Subject: Foot-operated welding positioner for the bench

We sell welding equipment by catalogue to small fabrication shops and training schools. They keep asking for a foot-operated welding positioner that turns pipes and flanges under the torch and leaves both hands free. We expect 300 a year at a middle price: buyers compare, but they also expect it to last.

With the table flat it must carry 110 kg, and with the table vertical 55 kg. The tilt must hold 180 N m from the work, and the rotation must turn 70 N m. Speed is adjustable up to 5.2 rpm, both ways. At 1 rpm it may vary by a tenth as lopsided work goes round, and the work must stay put when the foot lifts. The angles that matter are flat, 30 and 60 degrees, and vertical, set by hand, with no more than 0.2 degrees of rock.

It must take the 200 mm three-jaw chuck that we stock: 80 mm high, 65 mm bore, 165 mm recess 5 mm deep, three M10 on a 180 mm circle. DN 50 pipe (60.3 mm) must pass right through with the table flat and vertical. With the table vertical, work 500 mm across must clear the base. With it flat, the jaws may stand 500 mm above the bench at most.

It should stand free within 500 mm wide and 550 mm deep, pedal and cables aside, and weigh no more than 80 kg with its accessories.

The welding return, 300 A at 35 % duty, runs from the work through the machine to a socket for 35 to 50 mm² cable plugs. Expect spatter and grinding dust. The supply is 230 V. EN 60204-1 applies, and it must not restart by itself after a power cut.

We are a plate and sheet-metal shop with lathes and small mills. We won't pay for moulds or dies at this volume, and our deburring tumbler takes nothing longer than 400 mm.

**Design reasoning**

**What the work does to the tilt**

The spindle will stand 110 mm behind the tilt axis. With the table flat, 110 kg then pulls the head backwards with 1,079 N x 0.110 m = 119 N m. I estimate another 50 N m from the head itself, so 170 N m in all. With the table vertical, the work's 180 N m and about 35 N m from the head pull forwards, 215 N m together. At 55 kg, 180 N m means a centre of gravity 333 mm from the tilt axis, or 133 mm in front of the chuck. Work with its centre that far out must already be lighter at 60 degrees, 78 kg at most.

**Why the spindle stands behind the tilt axis**

Crossing axes would balance flat work. But 500 mm work needs its centre 280 mm above the bench to clear a 30 mm base, so a crossing tilt axis would have to be 280 mm high. The jaws would then reach 518 mm, over the limit. With the spindle 110 mm behind, a tilt axis at 215 mm lifts it to 325 mm when the table is vertical, and the jaws stand at 453 mm when it is flat. The pivot bolt also passes in front of the pipe. The price is the 119 N m.

**Holding four angles**

A friction clamp is the simplest lock. On a 35 mm radius it would need 215 / 0.035 = 6.1 kN of friction, or 41 kN of thrust at a coefficient of 0.15, far more than a small hand lever gives. A worm and gear segment would hold any angle, but only four are asked for. So a 14 mm pin locks the head, 65 mm from the axis. It carries 215 / 0.065 = 3.3 kN, and 3.3 kN over its 153 mm² is 22 MPa. It is C45, turned, induction hardened and ground.

The play in pin and pivot adds up to 0.16 mm at nominal sizes; over 65 mm that is 0.14 degrees. A ball plunger keeps the pin in. An M10 clamping lever only steadies the pinned head. Two M8 screws on a bar on the head meet the left upright's edges at flat and vertical, on levers of 138 and 65 mm, and are shimmed so that the pin slides in.

**Stand and head from plate**

A 30 mm slab as the base would weigh 26 kg and take the machine past 80 kg. A pan folded from 4 mm S235 weighs under 5 kg. It is too long for the tumbler, so its edges are broken on the mill. Two 10 mm uprights are welded to it, with two sawn cross tubes between them.

The head is a box of 8 mm plates, laser-cut and welded. Its 155 mm width follows from the bearings: 125 mm outside, 6 mm of housing wall, 1 mm of air and 8 mm of plate on each side. The pivot and index holes are reamed after welding, which would otherwise move them. A 20 mm fitted bolt in 42CrMo4 runs in two flanged bronze bushes.

**A spindle that lets the pipe through**

The bore is 65 mm, like the chuck's. An 80 mm shank leaves 3.5 mm of steel under the 4 mm key seat; a 75 mm shank would leave 1 mm. That sets the bearings: two sealed 6016, 70 mm apart. With the table vertical, 540 N acts 263 mm in front of the upper one, which puts 2.6 kN on it and 2.0 kN on the lower, far below the 40 kN or so of static rating.

The spindle and faceplate are turned from C45, the housing from S355. The faceplate is also the chuck's back plate. It roofs the upper bearing, 2 mm above the housing's rim, against spatter.

**Getting 70 N m from a 90 W motor**

A 24 V, 90 W, 1,800 rpm motor gives 0.48 N m. A 100 : 1 worm box that passes 45 % makes 21.6 N m at 18 rpm, too weak and too fast, and its 18 mm bore would block the pipe. So the box stands beside the head and an 06B chain, 13 to 45 teeth, does the rest: 0.48 x 346 x 0.45 x 0.95 = 71 N m at 5.2 rpm.

From rest the worm passes only 24 %. There the board allows 10 A, which gives 76 N m. A worm that passes less than half also cannot be driven backwards, so it is the brake. The chain pulls 70 / 0.0683 = 1.0 kN.

The motor lies along the head's side. Pointing outwards, it would make the machine about 600 mm wide. The box sits on a 19 mm slide plate with 30 mm of slot travel. Its 21.5 mm to the rear lengthens the centres by 5.5 mm for wear, and the other 8.5 mm lets a new chain close.

**Keeping 300 A out of the bearings**

Current through the balls would pit them. A 32 x 18 mm copper-graphite brush therefore presses on the faceplate's underside. Its milled aluminium holder sits on a laminate pad, and a 35 mm² cable runs to a socket on an insulated bracket. Less its two dust grooves, the face is 29 x 18 mm and carries 300 / 5.22 = 57 A/cm², which is hard work for a brush. The spring gives 33 N when new and 11 N after 20 mm of wear.

**Controls and cables that tilt along**

The control box rides on the head's left side, so only the mains cord, pedal lead and welding cable cross the tilt, in free loops. The box is 1.5 mm DC01, folded and welded. It carries a bought 24 V supply, the speed board, an emergency stop and a no-volt-release switch. Chuck, motor, worm box, chain, pedal and switches are bought too.

**Building and servicing**

1. Weld and ream the stand and the head, weld in the bearing housing, paint.
2. Fit bushes, bearings, spacers and circlip.
3. Lower in the spindle with faceplate and chuck; add the last spacer, sprocket and lock nut.
4. Screw on the drive, lay the chain, fit the guard and brush gear.
5. Lower the head between the uprights, fit bolt, lever and pin, shim the stops.
6. Mount the control box, then its supply and panel through its open front, and the socket.

The brush gear comes off to the rear with four screws, so a worn brush is changed without touching the chuck. With the slide plate's four screws loosened, one push screw tightens the chain.

**Check against the brief**

- 110 kg flat, 55 kg vertical, 180 N m on the tilt: met by calculation, 22 MPa of shear and at most 130 MPa of bending (3.3 kN x 10.5 mm) in the pin, whose C45 yields above 300 MPa.
- 70 N m: not shown. 71 N m leaves next to nothing to spare at the motor's rating and rests on assumed efficiencies; to be tested, and a stronger motor chosen if it falls short.
- 5.2 rpm, both ways: met, 1,800 / 346, with a reversing switch.
- Speed within a tenth at 1 rpm: to be tested. The board must compensate for load.
- Work stays put: met by the worm, which passes 24 % at rest, under half. Its play and the chain's must still be worked out.
- Rock under 0.2 degrees: met at nominal sizes, 0.14, but not shown with tolerances. These may add 0.067 mm of play, and the fits must be set to suit.
- Angles set by hand: missed with heavy work on the table, which needs a hoist.
- DN 50 pipe: met, 65 mm at the narrowest. With the table flat, a long pipe also needs a hole in the bench.
- 500 mm work: met, 590 mm over the base.
- Jaws under 500 mm: met, 453 mm.
- Chuck: met, 164.9 x 4.5 mm register, three M10 on a 180 mm circle.
- Footprint: met, 454 x 488 mm over buttons and motor.
- Mass: met by estimate, 66.5 kg with pedal, key and spare jaws, and 0.3 kg of bench bolts.
- Standing free: met by estimate at 55 kg, missed for lighter, longer work. Vertical work of 55 kg tips with 540 N x 0.105 m = 57 N m, and the machine resists with about 100. But 35 kg that also pulls the tilt with 180 N m tips with 343 N x 0.297 m = 102 N m. Still lighter, longer work tips with almost 180 N m. So the machine must be bolted down through its bench holes, and four M10 x 100 bolts, threaded up to the head, must come in the box with washers and nuts, for benches up to 50 mm thick. The model that follows still lacks them; before release, they must be added to the parts list. The two at the rear, 424 mm behind the front edge, then hold the missing 80 N m with 95 N each. Before release, the buyer must be asked whether a drilled bench suits the shops and schools.
- 300 A at 35 %: to be tested for heat. The brush is a wearing part. Its maker must confirm 57 A/cm² at this duty, or its face must grow.
- EN 60204-1, no restart: the switch is there; to be tested.
- Spatter and dust: not met yet. The bearings are sealed, but the control box still needs a gasket.
- Made to last: not shown; the life of brush, chain and worm box must be calculated.
- Moulds and dies: met, none needed. Grinding and hardening must be bought in.
- Middle price: not costed; to be done before release.

The tilt has two weak spots. A loaded head is too heavy to tilt by hand, so heavy work is tilted on a hoist or loaded afterwards. If the pin is out without a hoist, the head falls from any angle between flat and vertical and can crush a hand. Before release, a self-locking hand drive within the 13 kg left must carry it whenever the pin is out; the model that follows has none. A self-locking worm passes less than half, so with 10 N m on the crank it needs more than 215 / (10 x 0.5) = 43 : 1. Its exact ratio, its place beside the uprights and its mounting have still to be worked out. And the clamping lever swings only 27 degrees before it meets the socket's shroud, so it must be lifted and reset.

design.py (build123d, millimetres) builds the pieces and their assembly, and ends with product, the parts list, where each made piece names the folder of its shop programs. Its other words: bodies: what moves as one, the first standing still; joins: how the copies of a body hold; joints: a tree, each at 0 in the pose drawn; after: joints that move first; holds_by: the pair that keeps a setting, or hand, or load; stops: copies that meet at the end of a range; couples: gears, screws, belts and cables; followers: pushed along until they touch; springs: their two ends; cables: drawn only; order: each copy with the way it comes from, and how far; show: about six seconds of the product at work; comes_out: pulls right out; beside: lies by the product; in_place: wound, tied or threaded where it sits; carries: the load of its use; yearly: how many are made in a year; spec: the ratings, loads, sizes and flows of such a product; drives: what moves each axis; tools: tool points with their payload; unit: two parts of one bought reducer or screw. Part 1 of 4:

FILE: design.py
"""Benchtop welding positioner, 110 kg, with a 200 mm scroll chuck, a pinned hand tilt and a hooded pedal."""

import math

from build123d import *


# ---------------------------------------------------------------- axes
TILT_Z = 215  # the tilt axis runs along x at y = 0
TILT_RANGE = 90
SPINDLE_Y = 110  # the spindle stands behind the tilt axis
TABLE_ANGLE = -39  # of the first jaw
LEAD_IN = 0.5

# ---------------------------------------------------------------- stand
BASE_W, BASE_L, BASE_H, BASE_T, BASE_Y = 250, 440, 30, 4, -8
BASE_CORNER_GAP = 0.3  # between the skirts, whose corners are welded shut
BENCH_HOLE, BENCH_PITCH, LEVEL_THREAD, LEVEL_PITCH = 11, (220, 408), 8, (180, 408)
PIPE_HOLE = 80
EDGE_BREAK = 0.4  # chamfer on the base's rims and holes, which are drawn square
UPRIGHT_T, UPRIGHT_GAP = 10, 158  # the head drops in with 0.6 to spare; the pivot nut then draws the uprights in to the bushes
# y, height over the bench, corner radius
UPRIGHT_CORNERS = [(-158, BASE_H), (98, BASE_H), (98, 37), (-5, 112, 25), (-4, 152, 8), (20, 164, 16), (20, 223, 20), (-54, 297, 14), (-137, 160)]
TUBE_W, TUBE_H, TUBE_WALL, TUBE_R, TUBE_YS = 30, 50, 2.5, 4, (-118, 10)
WELD_LEG, WELD_RIPPLE, STITCH_L, STITCH_PITCH, STITCHES = 4, 4, 32, 74, 4
PIVOT_D, PIVOT_LENGTH = 20, 210
PIVOT_PLAY, PIVOT_THREAD_L, PIVOT_SOCKET_DEPTH = 0.02, 30, 11
BUSH_D, BUSH_FLANGE, BUSH_FLANGE_T, BUSH_PLAY, BUSH_GRIP = 25, 38, 1.2, 0.06, 0.06
INDEX_R, INDEX_D, INDEX_FIRST, INDEX_STEP, INDEX_COUNT = 65, 14, 135, 30, 4
PIN_PLAY, PIN_REACH, PIN_COLLAR, PIN_COLLAR_H, PIN_THREAD, PIN_STUD, BALL_D, BALL_FLAT = 0.03, 30, 20, 6, 10, 14, 35, 15
PLUNGER_D, PLUNGER_L, PLUNGER_BALL, PLUNGER_STROKE, DETENT_AT, DETENT_CATCH = 5, 12, 3, 0.9, 22.5, 0.5  # a ball plunger in the pin's nose catches behind the head's side
CLAMP_R, CLAMP_THREAD, CLAMP_STUD, CLAMP_STROKE = 35, 10, 25, 26.6
LEVER_L, LEVER_H, LEVER_HUB, LEVER_HUB_H, LEVER_COLLAR, LEVER_COLLAR_H = 78, 47, 22, 31, 16, 8
TILT_BAR_W, TILT_BAR_T, TILT_BAR_Y = 30, 15, 72  # carries both tilt stops, behind the control box
TILT_SCREW, TILT_SCREW_L, TILT_SCREW_DEPTH, TILT_SCREW_Y, TILT_SCREW_OFF = 8, 16, 18, 66, 8  # their heads are the stops, so far off the head's side
TILT_SHIM = (8, 14, 1)  # shim rings DIN 988, packed in steps of 0.05
TILT_SCREW_OUT = TILT_SCREW + TILT_SHIM[2]

# ---------------------------------------------------------------- head
HEAD_W, HEAD_T, HEAD_FRONT, HEAD_REAR, HEAD_BOTTOM, HEAD_TOP = 155, 8, -72, 187, 164, 310
HEAD_X, HEAD_IN = HEAD_W / 2, HEAD_W - 2 * HEAD_T
WELD_PLAY = 0.4
HOUSING_D, HOUSING_COLLAR, HOUSING_TOP, HOUSING_NOSE, HOUSING_BORE = 137, 150, 318, 122, 110
BEARING_BORE, BEARING_D, BEARING_W, BEARING_TOP, BEARING_SPAN = 80, 125, 22, 296, 70  # ball bearing 6016
SPACER_L = BEARING_SPAN - BEARING_W
BEARING_SEAT = BEARING_TOP - BEARING_W - BEARING_SPAN
CIRCLIP_GROOVE, CIRCLIP_T, CIRCLIP_GROOVE_W = 129, 4, 4.15  # DIN 472 for a 125 bore
SEAT_GRIP, SEAT_OVERHANG, SEAT_RELIEF, UNDERCUT = 0.01, 3, 0.4, 3  # ground seats, k5 on the spindle and H7 in the housing, relieved between and beyond
SHOULDER_D, SPACER_PLAY, SPACER_COLLAR, SPACER_COLLAR_W = 92, 0.2, HOUSING_BORE - 1, 6

# ---------------------------------------------------------------- spindle and faceplate
PASSAGE = 65
PLATE_D, PLATE_T, PLATE_Z = 260, 15, 320
SPINDLE_END, SPINDLE_FLANGE, SPINDLE_FLANGE_T, SPINDLE_SPIGOT, SPINDLE_SPIGOT_H = 108, 120, 16, 80, 7
SPINDLE_PITCH, SPINDLE_THREAD_L, SPINDLE_RELIEF, NUT_D, NUT_H = 2, 18, 4, 105, 18  # lock nut KMK 16, M80 x 2
FIT, SHANK_PLAY = 0.12, 0.06  # come off a spigot, and off the spindle below its seats
PLATE_SCREW, PLATE_SCREW_R, PLATE_SCREWS = 8, 50, 6
REGISTER_D, REGISTER_H, CHUCK_SCREW, CHUCK_SCREW_R, CHUCK_SCREW_DEPTH = 165, 4.5, 10, 90, 17  # short register of DIN 6350 A for a 200 chuck

# ---------------------------------------------------------------- chuck, a stock K11-200 with its second jaws and key; heights from its back
CHUCK_D, CHUCK_H, CHUCK_Z = 200, 80, PLATE_Z + PLATE_T
HUB_D, HUB_FACE, CEILING, COVER_T, COVER_SCREW_R, COVER_SCREW_DEPTH = 106, 11, 58, 6, 43, 12
SLOT_W, SLOT_FLOOR, RIB_GAP, RIB_FROM, RIB_TO = 22, 50, 13, 63, 71.5
PINION_Z, PINION_D, PINION_PLAY, PINION_END, KEY_SQUARE, SOCKET_DEPTH = 33, 32, 0.06, 98.5, 12, 13
PINION_TEETH, SCROLL_TEETH, PRESSURE_ANGLE, BACKLASH = 8, 48, 30, 0.1  # bevel pair, backlash in modules
PINION_ADDENDUM, SCROLL_ADDENDUM = 0.9, 0.75  # in modules
PINION_TOE, PINION_HEEL, SCROLL_HEEL, PILOT_D, PILOT_TIP = 62, 73.5, 72, 8, 48  # radii in the chuck
RETAINER_D, RETAINER_GRIP, RETAINER_L, RETAINER_R, RETAINER_GROOVE = 6, 0.01, 40, 90, 24  # m6 in H7
RETAINER_OFFSET = (RETAINER_GROOVE + RETAINER_D) / 2 + 0.2
SCROLL_D, SCROLL_PLAY, SCROLL_RIM, SCROLL_FLOOR = 164.4, 0.1, 49.1, 54
THRUST_D, THRUST_Z = 114, 38  # the scroll's hub runs on a collar of the cover
SPIRAL_PITCH, SPIRAL_RIB, SPIRAL_START, SPIRAL_ARCS = 8, 3.9, 56.5, 18  # six arcs to a turn
JAW_L, JAW_R, JAW_PLAY, JAW_GROOVE_PLAY, JAW_LAND, JAW_STEP, JAW_HEIGHTS = 82, 18, 0.06, 0.04, 3, 27, (118, 104, 89)
JAW_W, JAW_SOLE, JAW_TOOTH_TIP = SLOT_W - JAW_PLAY, CEILING + 0.1, SCROLL_FLOOR + 0.3
JAW_TOOTH, JAW_TOOTH_CONVEX, JAW_TOOTH_CONCAVE = 3.7, 54, 82
JAW_RISER_R, SERRATION_W, SERRATION_DEPTH, SERRATION_PITCH = 40, 2, 1.2, 5
MARK_D, MARK_DEPTH, MARK_PITCH = 2, 0.4, 4  # one, two or three dots pair each jaw with its slot
JAW_TRAVEL = (2 - JAW_R, 45 - JAW_R)  # grips 4 to 90 across
KEY_D, KEY_L, KEY_NECK, KEY_NECK_L, KEY_SQUARE_L, KEY_PLAY, KEY_BAR_D, KEY_BAR_L, KEY_BAR_AT = 20, 124, 16, 34, 18, 0.2, 10, 200, 13

# ---------------------------------------------------------------- drive
SLIDE_T, SLIDE_L, SLIDE_H, SLIDE_SCREWS, SLIDE_SLOT = 19, 100, 108, (54, 90), 30  # faced from rolled plate, as its thickness sets the chain's centres
TAKE_UP = 21.5  # the slots' travel to the rear of a new chain's place, for wear; the rest lies ahead of it, to close the chain on any welded head
BOX_FOOT, BOX_BACK, BOX_L, BOX_H, BOX_HUB_L, WORM_OFFSET, BOX_HOLES, BOX_FLANGE_Y, WORM_RATIO = 50, 71.5, 100, 71, 78, 40, (70, 60), 70, 100  # worm box NMRV 040
OUTPUT_X, OUTPUT_Y, OUTPUT_Z = HEAD_X + SLIDE_T + BOX_FOOT, 138.5, 219
MOTOR_D, MOTOR_L, MOTOR_FLANGE, MOTOR_FLANGE_T, MOTOR_HOLES, MOTOR_SHAFT, MOTOR_RPM = 88, 165, 90, 10, 73.5, 11, 1800  # 90 mm frame
MOTOR_SPIGOT, MOTOR_SPIGOT_H, MOTOR_SHAFT_END = 83, 2.5, -28  # of the 90 mm frame, on motor and worm box
MOTOR_CAP_Y, MOTOR_GLAND_ANGLE = 27, 48
LUG_W, LUG_T, LUG_Y, LUG_Z = 20, 10, 70, 208
TENSION_L, TENSION_OFF = 45, 12.5  # the screw is long enough for the whole take-up, and so far off the head's side that a ring spanner goes on
CHAIN_PITCH, ROLLER_D, CHAIN_LINKS, TOOTH_W = 9.525, 6.35, 62, 5.3  # roller chain 06B-1
WHEEL_TEETH, WHEEL_D, WHEEL_HUB, WHEEL_L = 45, 141, 105, 28
SMALL_TEETH, SMALL_D, SMALL_HUB, SMALL_L, SMALL_BORE = 13, 43.6, 28, 25, 14
WHEEL_TOP = BEARING_SEAT - SPACER_L
CHAIN_Z = WHEEL_TOP - TOOTH_W / 2
SHAFT_D, SHAFT_COLLAR, SHAFT_SCREW, SHAFT_SCREW_DEPTH = 18, 22, 6, 14
SHAFT_END, SHAFT_SHOULDER, SHAFT_SEAT, SHAFT_TOP = WHEEL_TOP - SMALL_L + 0.5, WHEEL_TOP, OUTPUT_Z - BOX_HUB_L / 2, OUTPUT_Z + BOX_HUB_L / 2 - 0.5
# parallel keys DIN 6885 A: width, height, length, depth in the shaft, height of their middle
SPINDLE_KEY, BOX_KEY, SMALL_KEY, MOTOR_KEY = (8, 7, 20, 4, 144), (6, 6, 32, 3.5, OUTPUT_Z), (5, 5, 16, 3, 143), (4, 4, 16, 2.5, -17)
GUARD_T = 2  # stiff enough to be tumbled
GUARD_BOTTOM, GUARD_TOP, GUARD_HOLE, GUARD_EAR, GUARD_SCREWS, GUARD_SCREW_Z = 104, 162, 70, (8, 70, 176), (18, 60), 170
GUARD_LID_HOLE, GUARD_LID_SCREWS, GUARD_LID_SCREW_X = 26, 34, 8
GUARD_TAB_W, GUARD_TAB_L, GUARD_TAB_REACH, GUARD_TAB_ALONG = 24, 19, 11, 22  # on the guard's straight front
GUARD_END_X, GUARD_END_Y = 147.5, 133  # the middle of its small end
GUARD_R, GUARD_END_R = HEAD_REAR + GUARD_T - SPINDLE_Y, HEAD_REAR + GUARD_T - GUARD_END_Y
GUARD_ANGLE = math.degrees(math.atan2(GUARD_END_Y - SPINDLE_Y, GUARD_END_X))
CENTRES = math.hypot(OUTPUT_X, OUTPUT_Y - SPINDLE_Y)
CENTRE_ANGLE = math.degrees(math.atan2(OUTPUT_Y - SPINDLE_Y, OUTPUT_X))

# ---------------------------------------------------------------- welding current
PAD_W, PAD_H, PAD_T, PAD_Z, PAD_SCREWS, HOLDER_SCREW_ZS = 80, 88, 8, 222, (64, 68), (222, 246)
HOLDER_W, HOLDER_BOTTOM, HOLDER_TOP, HOLDER_LEG, HOLDER_DEPTH, GUIDE_BOTTOM = 46, 180, 308, 12, 33.4, 256
SHELF_Z, SHELF_T, TERMINAL_Z, LID_T, LID_SCREWS = 212, 6, 191, 2, (39, 36)
BRUSH_W, BRUSH_T, BRUSH_L, BRUSH_PLAY, BRUSH_POCKET = 32, 18, 80, 0.4, 8
BRUSH_Y = HEAD_REAR + PAD_T + HOLDER_DEPTH - (BRUSH_T + BRUSH_PLAY) / 2
BRUSH_LEADS = (23, 9)  # they leave its foot and follow it into the guide
SPRING_D, SPRING_WIRE, SPRING_FREE, SPRING_COILS = 14, 1.3, 66, 11  # 33 N on a new brush, 11 N when 20 is worn off
SPRING_L = PLATE_Z - BRUSH_L + BRUSH_POCKET - SHELF_Z
LEAD_ANGLE = 18  # of the lugs on the brush's leads, over the level
BLOCK_W, BLOCK_H, BLOCK_T, BLOCK_R, BLOCK_Y, BLOCK_Z, BLOCK_SCREWS, BRACKET_SCREWS = 31, 92, 12, 6, -118, 99, 65, 31
BRACKET_T, BRACKET_H, BRACKET_L, BRACKET_FLANGE, BRACKET_Y = 3, 50, 86, 33, -98
SHROUD_W, SHROUD_T, SHROUD_L = 65, 2, 61  # open below and behind
SOCKET_HOLE, SOCKET_D, SOCKET_H, SOCKET_DEPTH_BEHIND = 25, 36, 12, 30  # welding socket 35-50
UPRIGHT_X = UPRIGHT_GAP / 2 + UPRIGHT_T
SOCKET_X = -UPRIGHT_X - BLOCK_T - BRACKET_L + SHROUD_W / 2

# ---------------------------------------------------------------- control box
CASE_W, CASE_H, CASE_DEPTH, CASE_T, CASE_LIP, CASE_Y, CASE_Z, CASE_GAP = 140, 206, 96, 1.5, 16, 117, 205, 16
CASE_X = -HEAD_X - CASE_GAP
CASE_MOUNTS = [(72, 290), (162, 290), (110, 182), (162, 182)]  # all within the case's opening
PANEL_X, PANEL_SCREWS = CASE_X - CASE_DEPTH - CASE_T, (122, 96)
TOGGLE_UP, KNOB_UP, STOP_UP, CONTROL_SIDE = 57, -2, -51, 30
TOGGLE_HOLE, POT_HOLE, STOP_HOLE, FUSE_HOLE, CLINCH_HOLE, STANDOFF_HOLE = 12.2, 7.2, 22.3, 12.2, 5.4, 7.1
SUPPLY_L, SUPPLY_W, SUPPLY_H, SUPPLY_HOLES, SUPPLY_Z = 159, 97, 30, (117, 77), 211
TRAY_L, TRAY_W, TRAY_HOLES, TRAY_STANDOFF_L = 184, 104, (172, 56), 8  # the supply comes out on it, through the opening
BOARD_W, BOARD_L, BOARD_T, BOARD_HOLES, BOARD_UP, STANDOFF_L = 100, 66, 1.6, (90, 56), 5, 12  # on the panel's back
STARTER_W, STARTER_H, STARTER_DEPTH, STARTER_X, STARTER_Z, STARTER_SCREWS, STARTER_WELL, STARTER_HOLE = 75, 108, 56, -138, 251, (59, 92), 22, 20
GLANDS = [(-166, 70, 20, 13), (-137, 70, 16, 7), (-112, 70, 12, 6)]  # x, y, thread, cable: pedal, mains, motor
EARTH_AT, PANEL_EARTH_AT, EARTH_PATCH = [(96, 114), (138, 114)], (0, -80), 16  # studs on the case's back and on the panel, each in a patch of bare steel
EARTH_STUD, BOARD_STUD, STUD_FLANGE_T = (4, 5.5, 12), (3, 4.5, 20), 1  # weld studs ISO 13918 PT: thread, flange, length

# ---------------------------------------------------------------- what lies beside the machine
PEDAL_AT, PLUG_AT, KEY_AT = (-486, -251), (-295, -181), (365, -372)
SPARE_JAW_X, SPARE_JAW_Y, SPARE_JAW_PITCH = 256, -128, 83
HOOD_T = 3
# y, width at the floor, width at the shoulder, shoulder height, width at the top, height
HOOD_FRONT, HOOD_BACK = (0, 150, 144, 106, 92, 121), (104, 138, 130, 95, 84, 110)
HOOD_TAIL, HOOD_SKIRT, HOOD_NOTCH = (176, 96, 78, 100, 66, 107), (146, 122, 116, 52, 100, 60), 7
TREAD_W, TREAD_FRONT, TREAD_L, TREAD_Z, TREAD_HINGE = 82, 14, 96, 35, (120, 31)
PEDAL_FOOT_D, PEDAL_FOOT_H, PEDAL_FEET, PEDAL_INLET_Z = 16, 2, (62, 170), 36

# ---------------------------------------------------------------- standard parts
PITCH = {3: 0.5, 4: 0.7, 5: 0.8, 6: 1, 8: 1.25, 10: 1.5, 20: 2.5}
TAP_DRILL = {3: 2.5, 4: 3.3, 5: 4.2, 6: 5, 8: 6.8, 10: 8.5}
CLEAR = {3: 3.4, 4: 4.5, 5: 5.5, 6: 6.6, 8: 9, 10: 11}
CAP_HEAD = {3: (5.5, 2.5), 4: (7, 3), 5: (8.5, 4), 6: (10, 5), 8: (13, 6), 10: (16, 8), 20: (30, 17)}  # ISO 4762: head, key
COUNTERBORE = {5: 10, 6: 11, 8: 15, 10: 18}
HEX_NUT = {4: (7, 3.2), 6: (10, 5.2), 8: (13, 6.8)}  # ISO 4032: flats, height
THIN_NUT = (8, 13, 4)  # ISO 4035: thread, flats, height
HEX_HEAD = 0.66  # ISO 4017: height, as a share of the thread
WASHER = {3: (3.2, 7, 0.5), 5: (5.3, 10, 1), 6: (6.4, 12, 1.6), 20: (21, 37, 3)}  # ISO 7089: bore, outside, thickness
SPRING_WASHER = {4: (4.1, 7.6, 0.9), 5: (5.1, 9.2, 1.2), 6: (6.1, 11.8, 1.6), 8: (8.1, 14.8, 2)}  # DIN 127 B, drawn as closed rings
WELD_LUG, EARTH_TAG = (8.4, 16, 2.4, 39, 10.6, 8.2, 15), (4.3, 8, 1.6, 18, 4.2, 2.6, 7)  # ring terminals: hole, palm's width and thickness, length, tube, its bore and length

UP = (Align.CENTER, Align.CENTER, Align.MIN)
DOWN = (Align.CENTER, Align.CENTER, Align.MAX)


def polar(r, angle):
    return r * math.cos(math.radians(angle)), r * math.sin(math.radians(angle))


def grid(pitches, centre=(0, 0)):
    return [(centre[0] + i * pitches[0] / 2, centre[1] + j * pitches[1] / 2) for i in (-1, 1) for j in (-1, 1)]


def at(x, y, z, toward=(0, 0, 1), x_dir=None):
    """The place of a piece whose z axis points that way."""
    return Location(Plane((x, y, z), x_dir or ((0, 1, 0) if toward[0] else (1, 0, 0)), toward))


def outline(corners, plane=Plane.XY):
    """A sketch through corners (x, y) or (x, y, radius)."""
    with BuildSketch(plane) as sketch:
        Polygon(*[c[:2] for c in corners], align=None)
        for c in corners:
            if len(c) == 3:
                fillet(sketch.vertices().sort_by_distance((c[0], c[1], 0))[0], c[2])
    return sketch.sketch


def turn(section, mode=Mode.ADD):
    """Revolves a half section (radius, z) about z."""
    revolve(outline(section, Plane.XZ), Axis.Z, mode=mode)


def ring_section(bore, d, z0, z1, edge=LEAD_IN):
    a, b = bore / 2, d / 2
    return [(a + edge, z0), (b - edge, z0), (b, z0 + edge), (b, z1 - edge), (b - edge, z1), (a + edge, z1), (a, z1 - edge), (a, z0 + edge)]


def drilled(d, depth, lead_in=0):
    """Holes that go down from the current locations."""
    Cylinder(d / 2, depth, align=DOWN, mode=Mode.SUBTRACT)
    if lead_in:
        Cone(d / 2, d / 2 + lead_in, lead_in, align=DOWN, mode=Mode.SUBTRACT)


def tapped(d, depth):
    """Blind threads, drilled three pitches deeper."""
    drilled(d, depth)
    drilled(TAP_DRILL[d], depth + 3 * PITCH[d])


def hexagon(flats, z0, z1, mode=Mode.ADD):
    with BuildSketch(Plane.XY.offset(z0)) as sketch:
        RegularPolygon(flats / 2, 6, major_radius=False)
    extrude(sketch.sketch, z1 - z0, mode=mode)


def keyseat(key, shaft_d, z0):
    """The seat of a parallel key on +x of a shaft whose origin lies at height z0."""
    width, _, length, depth, z = key
    with BuildSketch(Plane.YZ.offset(shaft_d / 2 - depth)) as sketch:
        with Locations((0, z - z0)):
            SlotOverall(length, width, rotation=90)
    extrude(sketch.sketch, depth + 1, mode=Mode.SUBTRACT)


def keyway_top(key, bore):
    return bore / 2 + key[1] - key[3] + 0.3


def keyway(key, bore):
    with Locations((keyway_top(key, bore) / 2, 0)):
        Box(keyway_top(key, bore), key[0], 200, mode=Mode.SUBTRACT)


# ================================================================ stand
def make_base():
    """A folded pan; z = 0 is the bench."""
    bend = 2 * BASE_T
    with BuildPart() as base:
        for plane, span, length in ((Plane.XZ, BASE_W, BASE_L), (Plane.YZ, BASE_L, BASE_W)):
            a, b, top = span / 2, span / 2 - BASE_T, BASE_H - BASE_T
            channel = [(-a, 0), (-b, 0), (-b, top, BASE_T), (b, top, BASE_T), (b, 0), (a, 0), (a, BASE_H, bend), (-a, BASE_H, bend)]
            extrude(outline(channel, plane), length / 2 - bend, both=True)
            with BuildSketch(plane):  # the skirts run on to the corners
                with GridLocations(span - BASE_T, 0, 2, 1):
                    Rectangle(BASE_T, BASE_H - bend, align=(Align.CENTER, Align.MIN))
            extrude(amount=length / 2 - BASE_T - BASE_CORNER_GAP, both=True)
        with Locations((0, 0, BASE_H)):
            with Locations(*grid(BENCH_PITCH)):
                drilled(BENCH_HOLE, BASE_T)
            with Locations(*grid(LEVEL_PITCH)):
                drilled(LEVEL_THREAD, BASE_T)
            with Locations((0, SPINDLE_Y - BASE_Y)):
                drilled(PIPE_HOLE, BASE_T)
    return base.part


def make_corner_weld():
    """Shuts a corner of the base, and is ground flush; its origin lies under the corner of the flat top."""
    bend, skirt = 2 * BASE_T, BASE_T - BASE_CORNER_GAP
    with BuildPart() as weld:
        extrude(outline([(0, 0), (bend, 0), (bend, bend, BASE_T), (0, bend)]), BASE_H)
        for plane in (Plane.XZ, Plane.YZ):
            extrude(outline([(-1, 0), (bend, 0), (bend, BASE_H, bend), (-1, BASE_H)], plane), bend, both=True, mode=Mode.INTERSECT)
        for sides in ((skirt, bend), (bend, skirt)):
            Box(*sides, BASE_H - bend, align=Align.MIN, mode=Mode.SUBTRACT)
    return weld.part


def make_fillet_weld(length):
    """A rippled bead along z, in the corner between +x and +y."""
    ripples = [(WELD_LEG + (0.2 if k % 2 else -0.2), k * WELD_RIPPLE / 2) for k in range(1, 2 * length // WELD_RIPPLE)]
    with BuildPart() as weld:
        revolve(outline([(0, 0), (WELD_LEG / 2, 0), *ripples, (WELD_LEG / 2, length), (0, length)], Plane.XZ), Axis.Z, 90)
    return weld.part


# Uprights and head sides lie flat about the tilt axis: x is the machine's y, y its height, z its x.
UPRIGHT_OUTLINE = [(c[0], c[1] - TILT_Z, *c[2:]) for c in UPRIGHT_CORNERS]
INDEX_HOLES = [polar(INDEX_R, INDEX_FIRST + k * INDEX_STEP) for k in range(INDEX_COUNT)]
BLOCK_HOLES = [(BLOCK_Y, BLOCK_Z - TILT_Z + k * BLOCK_SCREWS / 2) for k in (-1, 1)]
CASE_HOLES = [(y, z - TILT_Z) for y, z in CASE_MOUNTS]
SLIDE_HOLES = grid(SLIDE_SCREWS, (OUTPUT_Y + TAKE_UP - SLIDE_SLOT / 2, OUTPUT_Z - TILT_Z))
SIDE_OUTLINE = [(y, z - TILT_Z) for y, z in ((HEAD_FRONT, HEAD_BOTTOM), (HEAD_REAR, HEAD_BOTTOM), (HEAD_REAR, HEAD_TOP - HEAD_T), (HEAD_FRONT, HEAD_TOP - HEAD_T))]


def from_below(points):
    return Locations(*[at(x, y, 0, (0, 0, -1)) for x, y in points])


def make_left_upright():
    with BuildPart() as upright:
        extrude(outline(UPRIGHT_OUTLINE), UPRIGHT_T)
        with from_below([(0, 0)]):
            drilled(PIVOT_D, UPRIGHT_T, LEAD_IN)
        with from_below(INDEX_HOLES):
            drilled(INDEX_D, UPRIGHT_T, 2 * LEAD_IN)
        with from_below([(0, -CLAMP_R)]):
            drilled(CLAMP_THREAD, UPRIGHT_T)
        with from_below(BLOCK_HOLES):
            drilled(5, UPRIGHT_T)
    return upright.part


def make_right_upright():
    with BuildPart() as upright:
        extrude(outline(UPRIGHT_OUTLINE), UPRIGHT_T)
        with from_below([(0, 0)]):
            drilled(PIVOT_D, UPRIGHT_T, LEAD_IN)
    return upright.part


def make_cross_tube():
    with BuildPart() as tube:
        with BuildSketch(Plane.YZ):
            RectangleRounded(TUBE_W, TUBE_H, TUBE_R)
            RectangleRounded(TUBE_W - 2 * TUBE_WALL, TUBE_H - 2 * TUBE_WALL, TUBE_R - TUBE_WALL, mode=Mode.SUBTRACT)
        extrude(amount=UPRIGHT_GAP / 2, both=True)
    return tube.part


PIVOT_R, (PIVOT_HEAD, PIVOT_KEY) = (PIVOT_D - PIVOT_PLAY) / 2, CAP_HEAD[PIVOT_D]
PIVOT_SHANK = [(PIVOT_R - 2, -PIVOT_LENGTH), (PIVOT_R, 2 - PIVOT_LENGTH), (PIVOT_R, 0), (PIVOT_HEAD / 2 - LEAD_IN, 0), (PIVOT_HEAD / 2, LEAD_IN)]
PIVOT_CROWN, PIVOT_PILOT = [(PIVOT_HEAD / 2 - 2, PIVOT_D), (PIVOT_HEAD / 2, PIVOT_D - 2)], PIVOT_KEY + 0.5


def make_pivot_bolt():
    """A fitted bolt: its thread is short, so that both bushes run on the plain shank."""
    with BuildPart() as bolt:
        turn([(0, -PIVOT_LENGTH), *PIVOT_SHANK, *PIVOT_CROWN[::-1], (0, PIVOT_D)])
        with Locations((0, 0, PIVOT_D)):
            drilled(PIVOT_PILOT, PIVOT_SOCKET_DEPTH + 2)
        hexagon(PIVOT_KEY, PIVOT_D - PIVOT_SOCKET_DEPTH, PIVOT_D, Mode.SUBTRACT)
    return bolt.part


BUSH_BORE, BUSH_SEAT = (PIVOT_D + BUSH_PLAY) / 2, (BUSH_D + BUSH_GRIP) / 2
BUSH_OUTSIDE = [(BUSH_SEAT - LEAD_IN, HEAD_T), (BUSH_SEAT, HEAD_T - 2 * LEAD_IN), (BUSH_SEAT, 0), (BUSH_FLANGE / 2, 0), (BUSH_FLANGE / 2, -BUSH_FLANGE_T)]
BUSH_INSIDE = [(BUSH_BORE + LEAD_IN, HEAD_T), (BUSH_BORE, HEAD_T - LEAD_IN), (BUSH_BORE, -BUSH_FLANGE_T)]


def make_pivot_bush():
    """Its flange is the thrust washer between head and upright."""
    with BuildPart() as bush:
        turn(BUSH_OUTSIDE + BUSH_INSIDE[::-1])
    return bush.part


PIN_R, PIN_TOP = (INDEX_D - PIN_PLAY) / 2, PIN_COLLAR_H + PIN_STUD
PIN_NOSE = [(PIN_R - 1.5, -PIN_REACH), (PIN_R, 4 - PIN_REACH), (PIN_R, 0), (PIN_COLLAR / 2, 0)]
PIN_TAIL = [(PIN_THREAD / 2 - 1, PIN_TOP), (PIN_THREAD / 2, PIN_TOP - 1), (PIN_THREAD / 2, PIN_COLLAR_H), (PIN_COLLAR / 2, PIN_COLLAR_H)]
PIN_RELIEF = (PIN_THREAD - 2.3, 3)


def make_index_pin():
    with BuildPart() as pin:
        turn([(0, -PIN_REACH), *PIN_NOSE, *PIN_TAIL[::-1], (0, PIN_TOP)])
        turn([(r, PIN_COLLAR_H + z) for r, z in ((PIN_RELIEF[0] / 2, 0), (PIN_THREAD, 0), (PIN_THREAD, PIN_RELIEF[1]), (PIN_RELIEF[0] / 2, PIN_RELIEF[1]))], Mode.SUBTRACT)
        with Locations(at(PIN_R, 0, -DETENT_AT, (1, 0, 0))):
            drilled(PLUNGER_D, INDEX_D)
    return pin.part


def make_plunger_body():
    """z = 0 is its nose."""
    r, edge = PLUNGER_D / 2, 0.4
    with BuildPart() as body:
        turn([(0, -PLUNGER_L), (r - edge, -PLUNGER_L), (r, edge - PLUNGER_L), (r, -edge), (r - edge, 0), (0, 0)])
        drilled(PLUNGER_BALL + 0.04, 0.6 * PLUNGER_L)
        with Locations((0, 0, -PLUNGER_L)):
            Box(PLUNGER_D, 0.8, 0.9, align=UP, mode=Mode.SUBTRACT)
    return body.part


def make_plunger_ball():
    with BuildPart() as ball:
        with Locations((0, 0, PLUNGER_STROKE - PLUNGER_BALL / 2)):
            Sphere(PLUNGER_BALL / 2)
    return ball.part


def make_ball_knob():
    with BuildPart() as knob:
        with Locations((0, 0, BALL_FLAT)):
            Sphere(BALL_D / 2)
        split(bisect_by=Plane.XY)
        Cylinder(PIN_THREAD / 2, PIN_STUD + 3, align=UP, mode=Mode.SUBTRACT)
    return knob.part


def make_clamp_lever():
    r, hub, collar = CLAMP_THREAD / 2, LEVER_HUB / 2, LEVER_COLLAR / 2
    with BuildPart() as lever:
        turn([(0, -CLAMP_STUD), (r - 1, -CLAMP_STUD), (r, 1 - CLAMP_STUD), (r, 0), (collar, 0), (collar, LEVER_COLLAR_H), (hub, LEVER_COLLAR_H), (hub - 1.3, LEVER_HUB_H, 2), (0, LEVER_HUB_H)])
        for x, z, width, height in ((3, 22, 14, 14), (LEVER_L, LEVER_H - 4.5, 14, 9)):
            with BuildSketch(Plane.YZ.offset(x)):
                with Locations((0, z)):
                    RectangleRounded(width, height, 4)
        loft()
        with Locations((0, 0, LEVER_HUB_H)):
            drilled(10.4, 0.6)
            Box(10, 1.5, 2, align=DOWN, mode=Mode.SUBTRACT)
    return lever.part


# ================================================================ head
def make_head_left_side():
    with BuildPart() as side:
        extrude(outline(SIDE_OUTLINE), HEAD_T)
        with from_below([(0, 0)]):
            drilled(BUSH_D, HEAD_T, LEAD_IN)
        with from_below(INDEX_HOLES[:1]):
            drilled(INDEX_D, HEAD_T, 2 * LEAD_IN)
        with from_below(CASE_HOLES):
            drilled(6, HEAD_T)
    return side.part


def tilt_bar_end(edge, tilt, y):
    """The bar's end that faces an edge of the upright at that tilt: its point at y, and the way to that edge."""
    a, b = [Vector(c[:2]).rotate(Axis.Z, -tilt) for c in UPRIGHT_OUTLINE[edge:edge + 2]]
    along = (b - a).normalized()
    way = along.rotate(Axis.Z, 90)
    a -= way * TILT_SCREW_OUT
    return tuple(a + along * (y - a.X) / along.X)[:2], tuple(way)


TILT_STOPS = [(2, 0), (6, TILT_RANGE)]  # edge and tilt: the upright's rear slope, on a lever of 138, and its top slope, on 65
TILT_SEATS = [at(*p, TILT_BAR_T - TILT_SCREW_OFF, way, (-way[1], way[0], 0)) for p, way in (tilt_bar_end(*stop, TILT_SCREW_Y) for stop in TILT_STOPS)]


def make_tilt_bar():
    """Each mitred end takes a stop screw, which is shimmed so that the index pin slides into the first or the last hole."""
    sides = (TILT_BAR_Y - TILT_BAR_W / 2, TILT_BAR_Y + TILT_BAR_W / 2)
    with BuildPart() as bar:
        extrude(outline([tilt_bar_end(*stop, y)[0] for stop, ys in zip(TILT_STOPS, (sides, sides[::-1])) for y in ys]), TILT_BAR_T)
        with Locations(*TILT_SEATS):
            tapped(TILT_SCREW, TILT_SCREW_DEPTH)
    return bar.part


def make_head_right_side():
    with BuildPart() as side:
        extrude(outline(SIDE_OUTLINE), HEAD_T)
        with Locations((0, 0, HEAD_T)):
            drilled(BUSH_D, HEAD_T, LEAD_IN)
            with Locations(*SLIDE_HOLES):
                drilled(6, HEAD_T)
    return side.part


def head_plate(width, rear, hole):
    """Top and floor of the head, about the spindle."""
    with BuildPart() as plate:
        with BuildSketch():
            with Locations((0, HEAD_FRONT - SPINDLE_Y)):
                Rectangle(width, rear - HEAD_FRONT, align=(Align.CENTER, Align.MIN))
            Circle((hole + WELD_PLAY) / 2, mode=Mode.SUBTRACT)
        extrude(amount=HEAD_T)
    return plate.part


def make_head_top():
    return head_plate(HEAD_W, HEAD_REAR, HOUSING_D)


TAB_PLACE = Rot(0, 0, 2 * GUARD_ANGLE) * Pos(GUARD_TAB_ALONG, GUARD_T - GUARD_R - GUARD_TAB_REACH)
FLOOR_HOLE = tuple(TAB_PLACE.position)[:2]


def floor_blank():
    return head_plate(HEAD_IN, HEAD_REAR - HEAD_T, HOUSING_NOSE)


def make_head_floor():
    with BuildPart() as floor:
        add(floor_blank())
        with from_below([FLOOR_HOLE]):
            drilled(5, HEAD_T)
    return floor.part


PAD_HOLES = grid(PAD_SCREWS, (0, PAD_Z - HEAD_BOTTOM))
GUARD_HOLES = [(x, GUARD_SCREW_Z - HEAD_BOTTOM) for x in GUARD_SCREWS]


def make_head_rear():
    with BuildPart() as rear:
        with BuildSketch():
            Rectangle(HEAD_IN, HEAD_TOP - HEAD_T - HEAD_BOTTOM, align=(Align.CENTER, Align.MIN))
        extrude(amount=HEAD_T)
        with from_below(PAD_HOLES + GUARD_HOLES):
            drilled(5, HEAD_T)
    return rear.part


# The housing's origin is the underside of its collar.
HOUSING_OUTSIDE = [(d / 2, z - HEAD_TOP) for d, z in (
    (HOUSING_NOSE - 2, HEAD_BOTTOM), (HOUSING_NOSE, HEAD_BOTTOM + 1), (HOUSING_NOSE, HEAD_BOTTOM + HEAD_T), (HOUSING_D - 2, HEAD_BOTTOM + HEAD_T),
    (HOUSING_D, HEAD_BOTTOM + HEAD_T + 1), (HOUSING_D, HEAD_TOP), (HOUSING_COLLAR, HEAD_TOP), (HOUSING_COLLAR, HOUSING_TOP - 1), (HOUSING_COLLAR - 2, HOUSING_TOP))]
HOUSING_RELIEF = BEARING_D + SEAT_RELIEF
HOUSING_INSIDE = [(d / 2, z - HEAD_TOP) for d, z in ((BEARING_D + 2, HOUSING_TOP), (HOUSING_RELIEF, HOUSING_TOP - 1), (HOUSING_RELIEF, BEARING_SEAT), (HOUSING_BORE, BEARING_SEAT))]
BETWEEN_SEATS = (BEARING_SEAT + BEARING_W + SEAT_OVERHANG, BEARING_TOP - BEARING_W - SEAT_OVERHANG)
HOUSING_SEATS = [(z0 - HEAD_TOP, z1 - HEAD_TOP) for z0, z1 in ((BEARING_SEAT + UNDERCUT, BETWEEN_SEATS[0]), (BETWEEN_SEATS[1], BEARING_TOP))]


def band(r0, r1, z0, z1):
    return [(r0, z0), (r1, z0), (r1, z1), (r0, z1)]


def make_bearing_housing():
    with BuildPart() as housing:
        turn([*HOUSING_OUTSIDE, *HOUSING_INSIDE, (HOUSING_BORE / 2, HEAD_BOTTOM - HEAD_TOP)])
        for seat in HOUSING_SEATS:
            turn(band(BEARING_D / 2, HOUSING_D / 2, *seat))
        with Locations((0, 0, BEARING_TOP - HEAD_TOP)):
            Cylinder(CIRCLIP_GROOVE / 2, CIRCLIP_GROOVE_W, align=UP, mode=Mode.SUBTRACT)
    return housing.part


LUG_HOLE = (TENSION_OFF - LUG_W / 2, 0, LUG_T)


def make_tension_lug():
    with BuildPart() as lug:
        Box(LUG_W, LUG_W, LUG_T, align=UP)
        with Locations(LUG_HOLE):
            drilled(8, LUG_T)
    return lug.part


def make_bearing_inner():
    with BuildPart() as ring:
        turn(ring_section(BEARING_BORE, 95, 0, BEARING_W, 1))
    return ring.part


def make_bearing_outer():
    """With the balls and both seals."""
    r = BEARING_D / 2
    with BuildPart() as ring:
        turn([(47.55, 1), (55, 1), (55, 0), (r - 1, 0), (r, 1), (r, BEARING_W - 1), (r - 1, BEARING_W), (55, BEARING_W), (55, BEARING_W - 1), (47.55, BEARING_W - 1)])
    return ring.part


def make_circlip():
    with BuildPart() as clip:
        with BuildSketch():
            Circle(CIRCLIP_GROOVE / 2)
            with Locations((2, 0)):
                Circle(57, mode=Mode.SUBTRACT)
            with Locations(polar(56, 13), polar(56, -13)):
                Circle(5)
                Circle(2, mode=Mode.SUBTRACT)
            with Locations((60, 0)):
                Rectangle(20, 16, mode=Mode.SUBTRACT)
        extrude(amount=CIRCLIP_T)
    return clip.part


INNER_SPACER = ring_section(BEARING_BORE + SPACER_PLAY, SHOULDER_D, 0, SPACER_L)
OUTER_SPACER = ring_section(HOUSING_BORE, BEARING_D - SPACER_PLAY, 0, SPACER_L)
SPACER_COLLAR_SECTION = ring_section(BEARING_BORE + 2, SPACER_COLLAR, (SPACER_L - SPACER_COLLAR_W) / 2, (SPACER_L + SPACER_COLLAR_W) / 2)


def make_inner_spacer():
    """Its collar keeps it within 0.6 of the axis while the spindle is lowered through it."""
    with BuildPart() as spacer:
        turn(INNER_SPACER)
        turn(SPACER_COLLAR_SECTION)
    return spacer.part


def make_outer_spacer():
    with BuildPart() as spacer:
        turn(OUTER_SPACER)
    return spacer.part


# ================================================================ spindle and faceplate; the spindle's origin is its flange's face
THREAD_TOP = SPINDLE_END + SPINDLE_THREAD_L
SHANK_D, SEAT_D = BEARING_BORE - SHANK_PLAY, BEARING_BORE + SEAT_GRIP
SPINDLE_SHANK = [(d / 2, z - PLATE_Z) for d, z in (
    (BEARING_BORE - 3, SPINDLE_END), (BEARING_BORE, SPINDLE_END + 1.5), (BEARING_BORE, THREAD_TOP), (SHANK_D, THREAD_TOP), (SHANK_D, BEARING_SEAT - SEAT_OVERHANG),
    (SEAT_D, BEARING_SEAT - SEAT_OVERHANG), (SEAT_D, BEARING_TOP), (SHOULDER_D, BEARING_TOP),
    (SHOULDER_D, PLATE_Z - SPINDLE_FLANGE_T), (SPINDLE_FLANGE - 1, PLATE_Z - SPINDLE_FLANGE_T), (SPINDLE_FLANGE, PLATE_Z - SPINDLE_FLANGE_T + LEAD_IN))]
# floor, from, to: behind the thread, between the seats, and at the shoulder
SPINDLE_GROOVES = [(d, z0 - PLATE_Z, z1 - PLATE_Z) for d, z0, z1 in (
    (BEARING_BORE - 3, THREAD_TOP, THREAD_TOP + SPINDLE_RELIEF), (BEARING_BORE - SEAT_RELIEF, *BETWEEN_SEATS), (BEARING_BORE - SEAT_RELIEF, BEARING_TOP - UNDERCUT, BEARING_TOP))]
SPIGOT_R = (SPINDLE_SPIGOT - FIT) / 2
SPINDLE_NOSE = [(SPIGOT_R - 1, SPINDLE_SPIGOT_H), (SPIGOT_R, SPINDLE_SPIGOT_H - 1), (SPIGOT_R, 0), (SPINDLE_FLANGE / 2 - LEAD_IN, 0), (SPINDLE_FLANGE / 2, -LEAD_IN)]
PLATE_HOLES = [polar(PLATE_SCREW_R, 30 + k * 360 / PLATE_SCREWS) for k in range(PLATE_SCREWS)]
CHUCK_HOLES = [polar(CHUCK_SCREW_R, k * 120) for k in range(3)]


def make_spindle():
    with BuildPart() as spindle:
        turn([(PASSAGE / 2, SPINDLE_END - PLATE_Z), *SPINDLE_SHANK, *SPINDLE_NOSE[::-1], (PASSAGE / 2, SPINDLE_SPIGOT_H)])
        for d, z0, z1 in SPINDLE_GROOVES:
            turn(band(d / 2, SHOULDER_D, z0, z1), Mode.SUBTRACT)
        keyseat(SPINDLE_KEY, BEARING_BORE, PLATE_Z)
        with Locations(*PLATE_HOLES):
            drilled(PLATE_SCREW, SPINDLE_FLANGE_T)
    return spindle.part


def make_lock_nut():
    with BuildPart() as nut:
        turn([(BEARING_BORE / 2, 0), (NUT_D / 2, 0), (NUT_D / 2, NUT_H - 3), (NUT_D / 2 - 5, NUT_H), (BEARING_BORE / 2, NUT_H)])
        with PolarLocations(NUT_D / 2, 4):
            Box(7, 8, 2 * NUT_H, mode=Mode.SUBTRACT)
    return nut.part


REGISTER_R, REGISTER_TOP, RECESS_DEPTH = (REGISTER_D - FIT) / 2, PLATE_T + REGISTER_H, SPINDLE_SPIGOT_H + 1
PLATE_FACE = [(REGISTER_R - 1, REGISTER_TOP), (REGISTER_R, REGISTER_TOP - 1), (REGISTER_R, PLATE_T), (PLATE_D / 2 - 1.5, PLATE_T), (PLATE_D / 2, PLATE_T - 1.5)]
PLATE_BACK = [(PLATE_D / 2 - 1.5, 0), (PLATE_D / 2, 1.5)]
PLATE_INSIDE = [(SPINDLE_SPIGOT / 2 + 1, 0), (SPINDLE_SPIGOT / 2, 1), (SPINDLE_SPIGOT / 2, RECESS_DEPTH), (PASSAGE / 2, RECESS_DEPTH), (PASSAGE / 2, REGISTER_TOP)]
PLATE_SINK, CHUCK_SINK = PLATE_SCREW + 0.5, CHUCK_SCREW + 0.2


def make_faceplate():
    """The chuck's back plate, and the brush's track."""
    with BuildPart() as plate:
        turn([*PLATE_INSIDE, *PLATE_FACE, *PLATE_BACK[::-1]])
        with Locations(*[(x, y, REGISTER_TOP) for x, y in PLATE_HOLES]):
            drilled(CLEAR[PLATE_SCREW], REGISTER_TOP)
            drilled(COUNTERBORE[PLATE_SCREW], PLATE_SINK)
        with from_below(CHUCK_HOLES):
            drilled(CLEAR[CHUCK_SCREW], REGISTER_TOP)
            drilled(COUNTERBORE[CHUCK_SCREW], CHUCK_SINK)
    return plate.part


# ================================================================ chuck; the first jaw lies on +x
PINION_ANGLES = (-60, 60, 180)
COVER_HOLES = [polar(COVER_SCREW_R, k * 120) for k in range(3)]
RETAINER_HOLES = [polar(math.hypot(RETAINER_R, RETAINER_OFFSET), a + math.degrees(math.atan2(RETAINER_OFFSET, RETAINER_R))) for a in PINION_ANGLES]
PILOT_HOLE, PILOT_FLOOR = PILOT_D + 0.3, PILOT_TIP - 1
CHUCK_RIM = [(CHUCK_D / 2 - 1, 0), (CHUCK_D / 2, 1), (CHUCK_D / 2, CHUCK_H - 1.5), (CHUCK_D / 2 - 1.5, CHUCK_H)]


def jaw_mark(number, x, y=0):
    """The dots of jaw 0, 1 or 2, inward from x."""
    with Locations(*[(x - k * MARK_PITCH, y) for k in range(number + 1)]):
        drilled(MARK_D, MARK_DEPTH)


def make_chuck_body():
    with BuildPart() as body:
        turn([*CHUCK_RIM, (PASSAGE / 2 + 1, CHUCK_H), (PASSAGE / 2, CHUCK_H - 1), (PASSAGE / 2, HUB_FACE), (HUB_D / 2 - 1, HUB_FACE), (HUB_D / 2, HUB_FACE + 1),
              (HUB_D / 2, CEILING), (REGISTER_D / 2, CEILING), (REGISTER_D / 2, 1), (REGISTER_D / 2 + 1, 0)])
        for width, z0, z1 in ((RIB_GAP, SLOT_FLOOR, CHUCK_H), (SLOT_W, SLOT_FLOOR, RIB_FROM), (SLOT_W, RIB_TO, CHUCK_H)):
            with Locations((0, 0, z0)):
                with PolarLocations(CHUCK_D / 3, 3):
                    Box(CHUCK_D / 2, width, z1 - z0, align=UP, mode=Mode.SUBTRACT)
        with Locations(*[Rot(0, 0, a) * at(CHUCK_D / 2, 0, PINION_Z, (1, 0, 0)) for a in PINION_ANGLES]):
            drilled(PINION_D, CHUCK_D / 2 - PINION_HEEL)
            drilled(PILOT_HOLE, CHUCK_D / 2 - PILOT_FLOOR)
        with from_below(CHUCK_HOLES):
            tapped(CHUCK_SCREW, CHUCK_SCREW_DEPTH)
        with from_below(RETAINER_HOLES):
            drilled(RETAINER_D, RETAINER_L + 1)
            drilled(RETAINER_D - 0.2, RETAINER_L + 2.5)
        with Locations((0, 0, HUB_FACE)):
            with from_below(COVER_HOLES):
                tapped(5, COVER_SCREW_DEPTH)
        for number in range(3):
            with Locations(Rot(0, 0, 120 * number) * Pos(0, 0, CHUCK_H)):
                jaw_mark(number, CHUCK_D / 2 - 8, SLOT_W / 2 + 4)
    return body.part


COVER_D, COVER_Z, COVER_SINK = REGISTER_D - 0.4, HUB_FACE - COVER_T, 3.2

def make_chuck_cover():
    with BuildPart() as cover:
        turn(ring_section(PASSAGE, COVER_D, 0, COVER_T))
        turn(band(HUB_D / 2 + 0.2, THRUST_D / 2, COVER_T, THRUST_Z - COVER_Z - SCROLL_PLAY / 2))
        with Locations(*[Rot(0, 0, a) * Pos(HUB_D / 2, 0, PINION_Z - COVER_Z - PILOT_D / 2 - 1) for a in PINION_ANGLES]):  # the pinions' pilots pass the collar
            Box(THRUST_D - HUB_D + 2, PILOT_D + 2, THRUST_Z, align=UP, mode=Mode.SUBTRACT)
        with from_below(COVER_HOLES):
            drilled(CLEAR[5], COVER_T)
            drilled(COUNTERBORE[5], COVER_SINK)
    return cover.part


def module(r):
    """Of the bevel pair, at radius r in the chuck."""
    return 2 * r / SCROLL_TEETH


def scroll_tip(r):
    return PINION_Z + module(r) * (PINION_TEETH / 2 - SCROLL_ADDENDUM)


def scroll_root(r):
    return PINION_Z + module(r) * (PINION_TEETH / 2 + math.pi / 4 / math.tan(math.radians(PRESSURE_ANGLE)))


def spiral(offset, first=0, last=SPIRAL_ARCS):
    """Start, middle and end of each arc of the scroll's spiral, offset outward from the rib's middle."""
    step = SPIRAL_PITCH / 6
    return [[tuple(c + p for c, p in zip(polar(step, 60 * k + 120), polar(SPIRAL_START + k * step + offset, 60 * k + a))) for a in (0, 30, 60)] for k in range(first, last)]


SCROLL_TOP, SCROLL_BORE, SCROLL_TOE = CEILING - 0.05, HUB_D + SCROLL_PLAY, PINION_TOE + 0.5
SCROLL_WEB = scroll_root(SCROLL_TOE) + 0.1
SCROLL_BACK = [(SCROLL_BORE / 2, THRUST_Z), (THRUST_D / 2, THRUST_Z), (THRUST_D / 2, SCROLL_WEB), (SCROLL_TOE - 4, SCROLL_WEB), (SCROLL_TOE, scroll_tip(SCROLL_TOE)),
               (SCROLL_HEEL, scroll_tip(SCROLL_HEEL)), (SCROLL_HEEL, SCROLL_RIM), (SCROLL_D / 2 - LEAD_IN, SCROLL_RIM), (SCROLL_D / 2, SCROLL_RIM + LEAD_IN)]


def make_scroll():
    """Bevel teeth below, the spiral above."""
    flank, rise = math.tan(math.radians(PRESSURE_ANGLE)), 8
    with BuildPart() as gap:
        for r in (SCROLL_TOE - 5, SCROLL_HEEL + 0.05):
            with BuildSketch(Plane.YZ.offset(r)):
                Polygon((0, scroll_root(r)), (-rise * flank, scroll_root(r) - rise), (rise * flank, scroll_root(r) - rise), align=None)
        loft(ruled=True)
    with BuildPart() as scroll:
        turn([*SCROLL_BACK, (SCROLL_D / 2, SCROLL_FLOOR), (SCROLL_BORE / 2, SCROLL_FLOOR)])
        with PolarLocations(0, SCROLL_TEETH):
            add(gap.part, mode=Mode.SUBTRACT)
        inner, outer = spiral(-SPIRAL_RIB / 2), spiral(SPIRAL_RIB / 2)
        with BuildSketch(Plane.XY.offset(SCROLL_FLOOR)):
            with BuildLine():
                for arc in inner + outer:
                    ThreePointArc(*arc)
                Line(inner[0][0], outer[0][0])
                Line(inner[-1][2], outer[-1][2])
            make_face()
        extrude(amount=SCROLL_TOP - SCROLL_FLOOR)
    return scroll.part


def pinion_gap(r):
    """One tooth gap at radius r in the chuck, about +x: tip, middle and foot of its upper flank, and its floor."""
    m, angle = module(r), math.radians(PRESSURE_ANGLE)
    base, tip = PINION_TEETH / 2 * math.cos(angle), PINION_TEETH / 2 + PINION_ADDENDUM

    def flank(radius):
        roll = math.acos(base / radius)
        return polar(m * radius, math.degrees((math.pi / 2 + BACKLASH) / PINION_TEETH - math.tan(angle) + angle + math.tan(roll) - roll))

    foot = flank(base + 0.05)
    return flank(tip), flank(PINION_TEETH / 2 + 0.1), foot, (foot[0] - 0.75 * foot[1], 0)


def pinion_tip(r):
    return module(r) * (PINION_TEETH / 2 + PINION_ADDENDUM)


# A pinion's z is its radius in the chuck.
PINION_R, RETAINER_GROOVE_W, SOCKET_PILOT = (PINION_D - PINION_PLAY) / 2, RETAINER_D + 0.2, KEY_SQUARE + 0.4
PINION_STEM = [(PILOT_D / 2 - LEAD_IN, PILOT_TIP), (PILOT_D / 2, PILOT_TIP + LEAD_IN), (PILOT_D / 2, PINION_TOE), (pinion_tip(PINION_TOE), PINION_TOE), (pinion_tip(PINION_HEEL), PINION_HEEL),
               (PINION_R - LEAD_IN, PINION_HEEL), (PINION_R, PINION_HEEL + LEAD_IN)]
PINION_HEAD = [(PINION_R - 1.5, PINION_END), (PINION_R, PINION_END - 1.5)]


def make_pinion():
    with BuildPart() as gap:
        for r in (PINION_TOE - 0.5, PINION_HEEL):
            tip, middle, foot, floor = pinion_gap(r)
            over = (tip[0] + 1, tip[1])
            with BuildSketch(Plane.XY.offset(r)):
                with BuildLine():
                    for side in (1, -1):
                        ThreePointArc(*[(x, side * y) for x, y in (tip, middle, foot)])
                    ThreePointArc(foot, floor, (foot[0], -foot[1]))
                    Polyline(tip, over, (over[0], -over[1]), (tip[0], -tip[1]))
                make_face()
        loft(ruled=True)
    with BuildPart() as pinion:
        turn([(0, PILOT_TIP), *PINION_STEM, *PINION_HEAD[::-1], (0, PINION_END)])
        with PolarLocations(0, PINION_TEETH):
            add(gap.part, mode=Mode.SUBTRACT)
        with BuildSketch(Plane.XY.offset(RETAINER_R)):
            Circle(PINION_D)
            Circle(RETAINER_GROOVE / 2, mode=Mode.SUBTRACT)
        extrude(amount=RETAINER_GROOVE_W / 2, both=True, mode=Mode.SUBTRACT)
        with Locations((0, 0, PINION_END)):
            drilled(SOCKET_PILOT, SOCKET_DEPTH + 2, 3)
            Box(KEY_SQUARE, KEY_SQUARE, SOCKET_DEPTH, align=DOWN, mode=Mode.SUBTRACT)
    return pinion.part


# A jaw's origin lies under its nose, on the chuck's back; x points outward.
JAW_BEVEL = (JAW_W - JAW_LAND) / 2 * math.tan(math.radians(30))
JAW_OUTLINE = [(0, -JAW_LAND / 2), (JAW_BEVEL, -JAW_W / 2), (JAW_L, -JAW_W / 2), (JAW_L, JAW_W / 2), (JAW_BEVEL, JAW_W / 2), (0, JAW_LAND / 2)]
JAW_WEB, JAW_GROOVE = RIB_GAP - 0.6, (RIB_FROM - JAW_GROOVE_PLAY / 2, RIB_TO + JAW_GROOVE_PLAY / 2)
SPIRAL_SKEW = SPIRAL_PITCH / 2 / math.pi  # the spiral's normal passes this far from the axis


def jaw_gaps(number):
    """Where the scroll's rib passes under jaw 0, 1 or 2."""
    first = (SPIRAL_START + SPIRAL_PITCH * (120 * number - 30) / 360 - JAW_R) % SPIRAL_PITCH
    return [first + k * SPIRAL_PITCH for k in range(-1, 11)]


def jaw_teeth(number):
    """Whole teeth only."""
    return [x + SPIRAL_PITCH / 2 for x in jaw_gaps(number) if JAW_BEVEL < x + SPIRAL_PITCH / 2 - JAW_TOOTH < JAW_L - 2 * JAW_TOOTH + 1]


def jaw_serrations(outside):
    """x of the face and height of each groove across the gripping faces."""
    top, middle, low = JAW_HEIGHTS
    risers = zip((2 * JAW_STEP, JAW_STEP) if outside else (JAW_STEP, 2 * JAW_STEP), (top, middle))
    nose = [(0, (low if outside else top) - k * SERRATION_PITCH) for k in range(1, 3 if outside else 9)]
    return nose, [(x, z - k * SERRATION_PITCH) for x, z in risers for k in (1, 2)] if not outside else []


def make_jaw(number, outside=False):
    """Inside jaws step down from the nose, outside jaws step up."""
    top, middle, low = JAW_HEIGHTS
    with BuildPart() as jaw:
        extrude(outline(JAW_OUTLINE, Plane.XY.offset(JAW_SOLE)), top - JAW_SOLE)
        for x, z in zip((2 * JAW_STEP, JAW_STEP) if outside else (JAW_STEP, 2 * JAW_STEP), (middle, low)):
            with BuildSketch(Plane.XY.offset(z)):
                if not outside:
                    with Locations((x - JAW_STEP / 2, 0)):
                        Rectangle(JAW_L, 2 * JAW_W, align=(Align.MIN, Align.CENTER))
                with Locations((x - JAW_RISER_R, 0)):
                    Circle(JAW_RISER_R, mode=Mode.ADD if outside else Mode.SUBTRACT)
            extrude(amount=top - z, mode=Mode.SUBTRACT)
        with BuildSketch(Plane.XY.offset(JAW_GROOVE[0])):
            Rectangle(3 * JAW_L, 2 * JAW_W)
            Rectangle(3 * JAW_L, JAW_WEB, mode=Mode.SUBTRACT)
        extrude(amount=JAW_GROOVE[1] - JAW_GROOVE[0], mode=Mode.SUBTRACT)
        with Locations(at(0, -JAW_WEB / 2, sum(JAW_GROOVE) / 2, (0, -1, 0))):
            jaw_mark(number, JAW_L - 8)
        nose, risers = jaw_serrations(outside)
        with Locations(*[(0, 0, z) for _, z in nose]):
            Box(2 * SERRATION_DEPTH, JAW_W, SERRATION_W, mode=Mode.SUBTRACT)
        for x, z in risers:
            with Locations((x - SERRATION_DEPTH, 0, z)):
                Box(5, JAW_W, SERRATION_W, align=(Align.MIN, Align.CENTER, Align.CENTER), mode=Mode.SUBTRACT)
        with BuildSketch(mode=Mode.PRIVATE) as tooth:
            Rectangle(2 * JAW_TOOTH, JAW_W)
            with Locations((JAW_TOOTH / 2 - JAW_TOOTH_CONVEX, SPIRAL_SKEW)):
                Circle(JAW_TOOTH_CONVEX, mode=Mode.INTERSECT)
            with Locations((-JAW_TOOTH / 2 - JAW_TOOTH_CONCAVE, SPIRAL_SKEW)):
                Circle(JAW_TOOTH_CONCAVE, mode=Mode.SUBTRACT)
        with BuildSketch(Plane.XY.offset(JAW_TOOTH_TIP)):
            with Locations(*[(x, 0) for x in jaw_teeth(number)]):
                add(tooth.sketch)
        extrude(amount=JAW_SOLE - JAW_TOOTH_TIP)
    return jaw.part


def make_jaw_a():
    return make_jaw(0)


def make_jaw_b():
    return make_jaw(1)


def make_jaw_c():
    return make_jaw(2)


def make_outside_jaw_a():
    return make_jaw(0, True)


def make_outside_jaw_b():
    return make_jaw(1, True)


def make_outside_jaw_c():
    return make_jaw(2, True)


KEY_TIP = [(KEY_NECK / 2 - 1, KEY_L), (KEY_NECK / 2, KEY_L - 1), (KEY_NECK / 2, KEY_L - KEY_NECK_L + 2), (KEY_D / 2, KEY_L - KEY_NECK_L)]
KEY_BUTT = [(KEY_D / 2 - 1.5, 0), (KEY_D / 2, 1.5)]
KEY_BAR_HOLE = KEY_BAR_D + 0.2
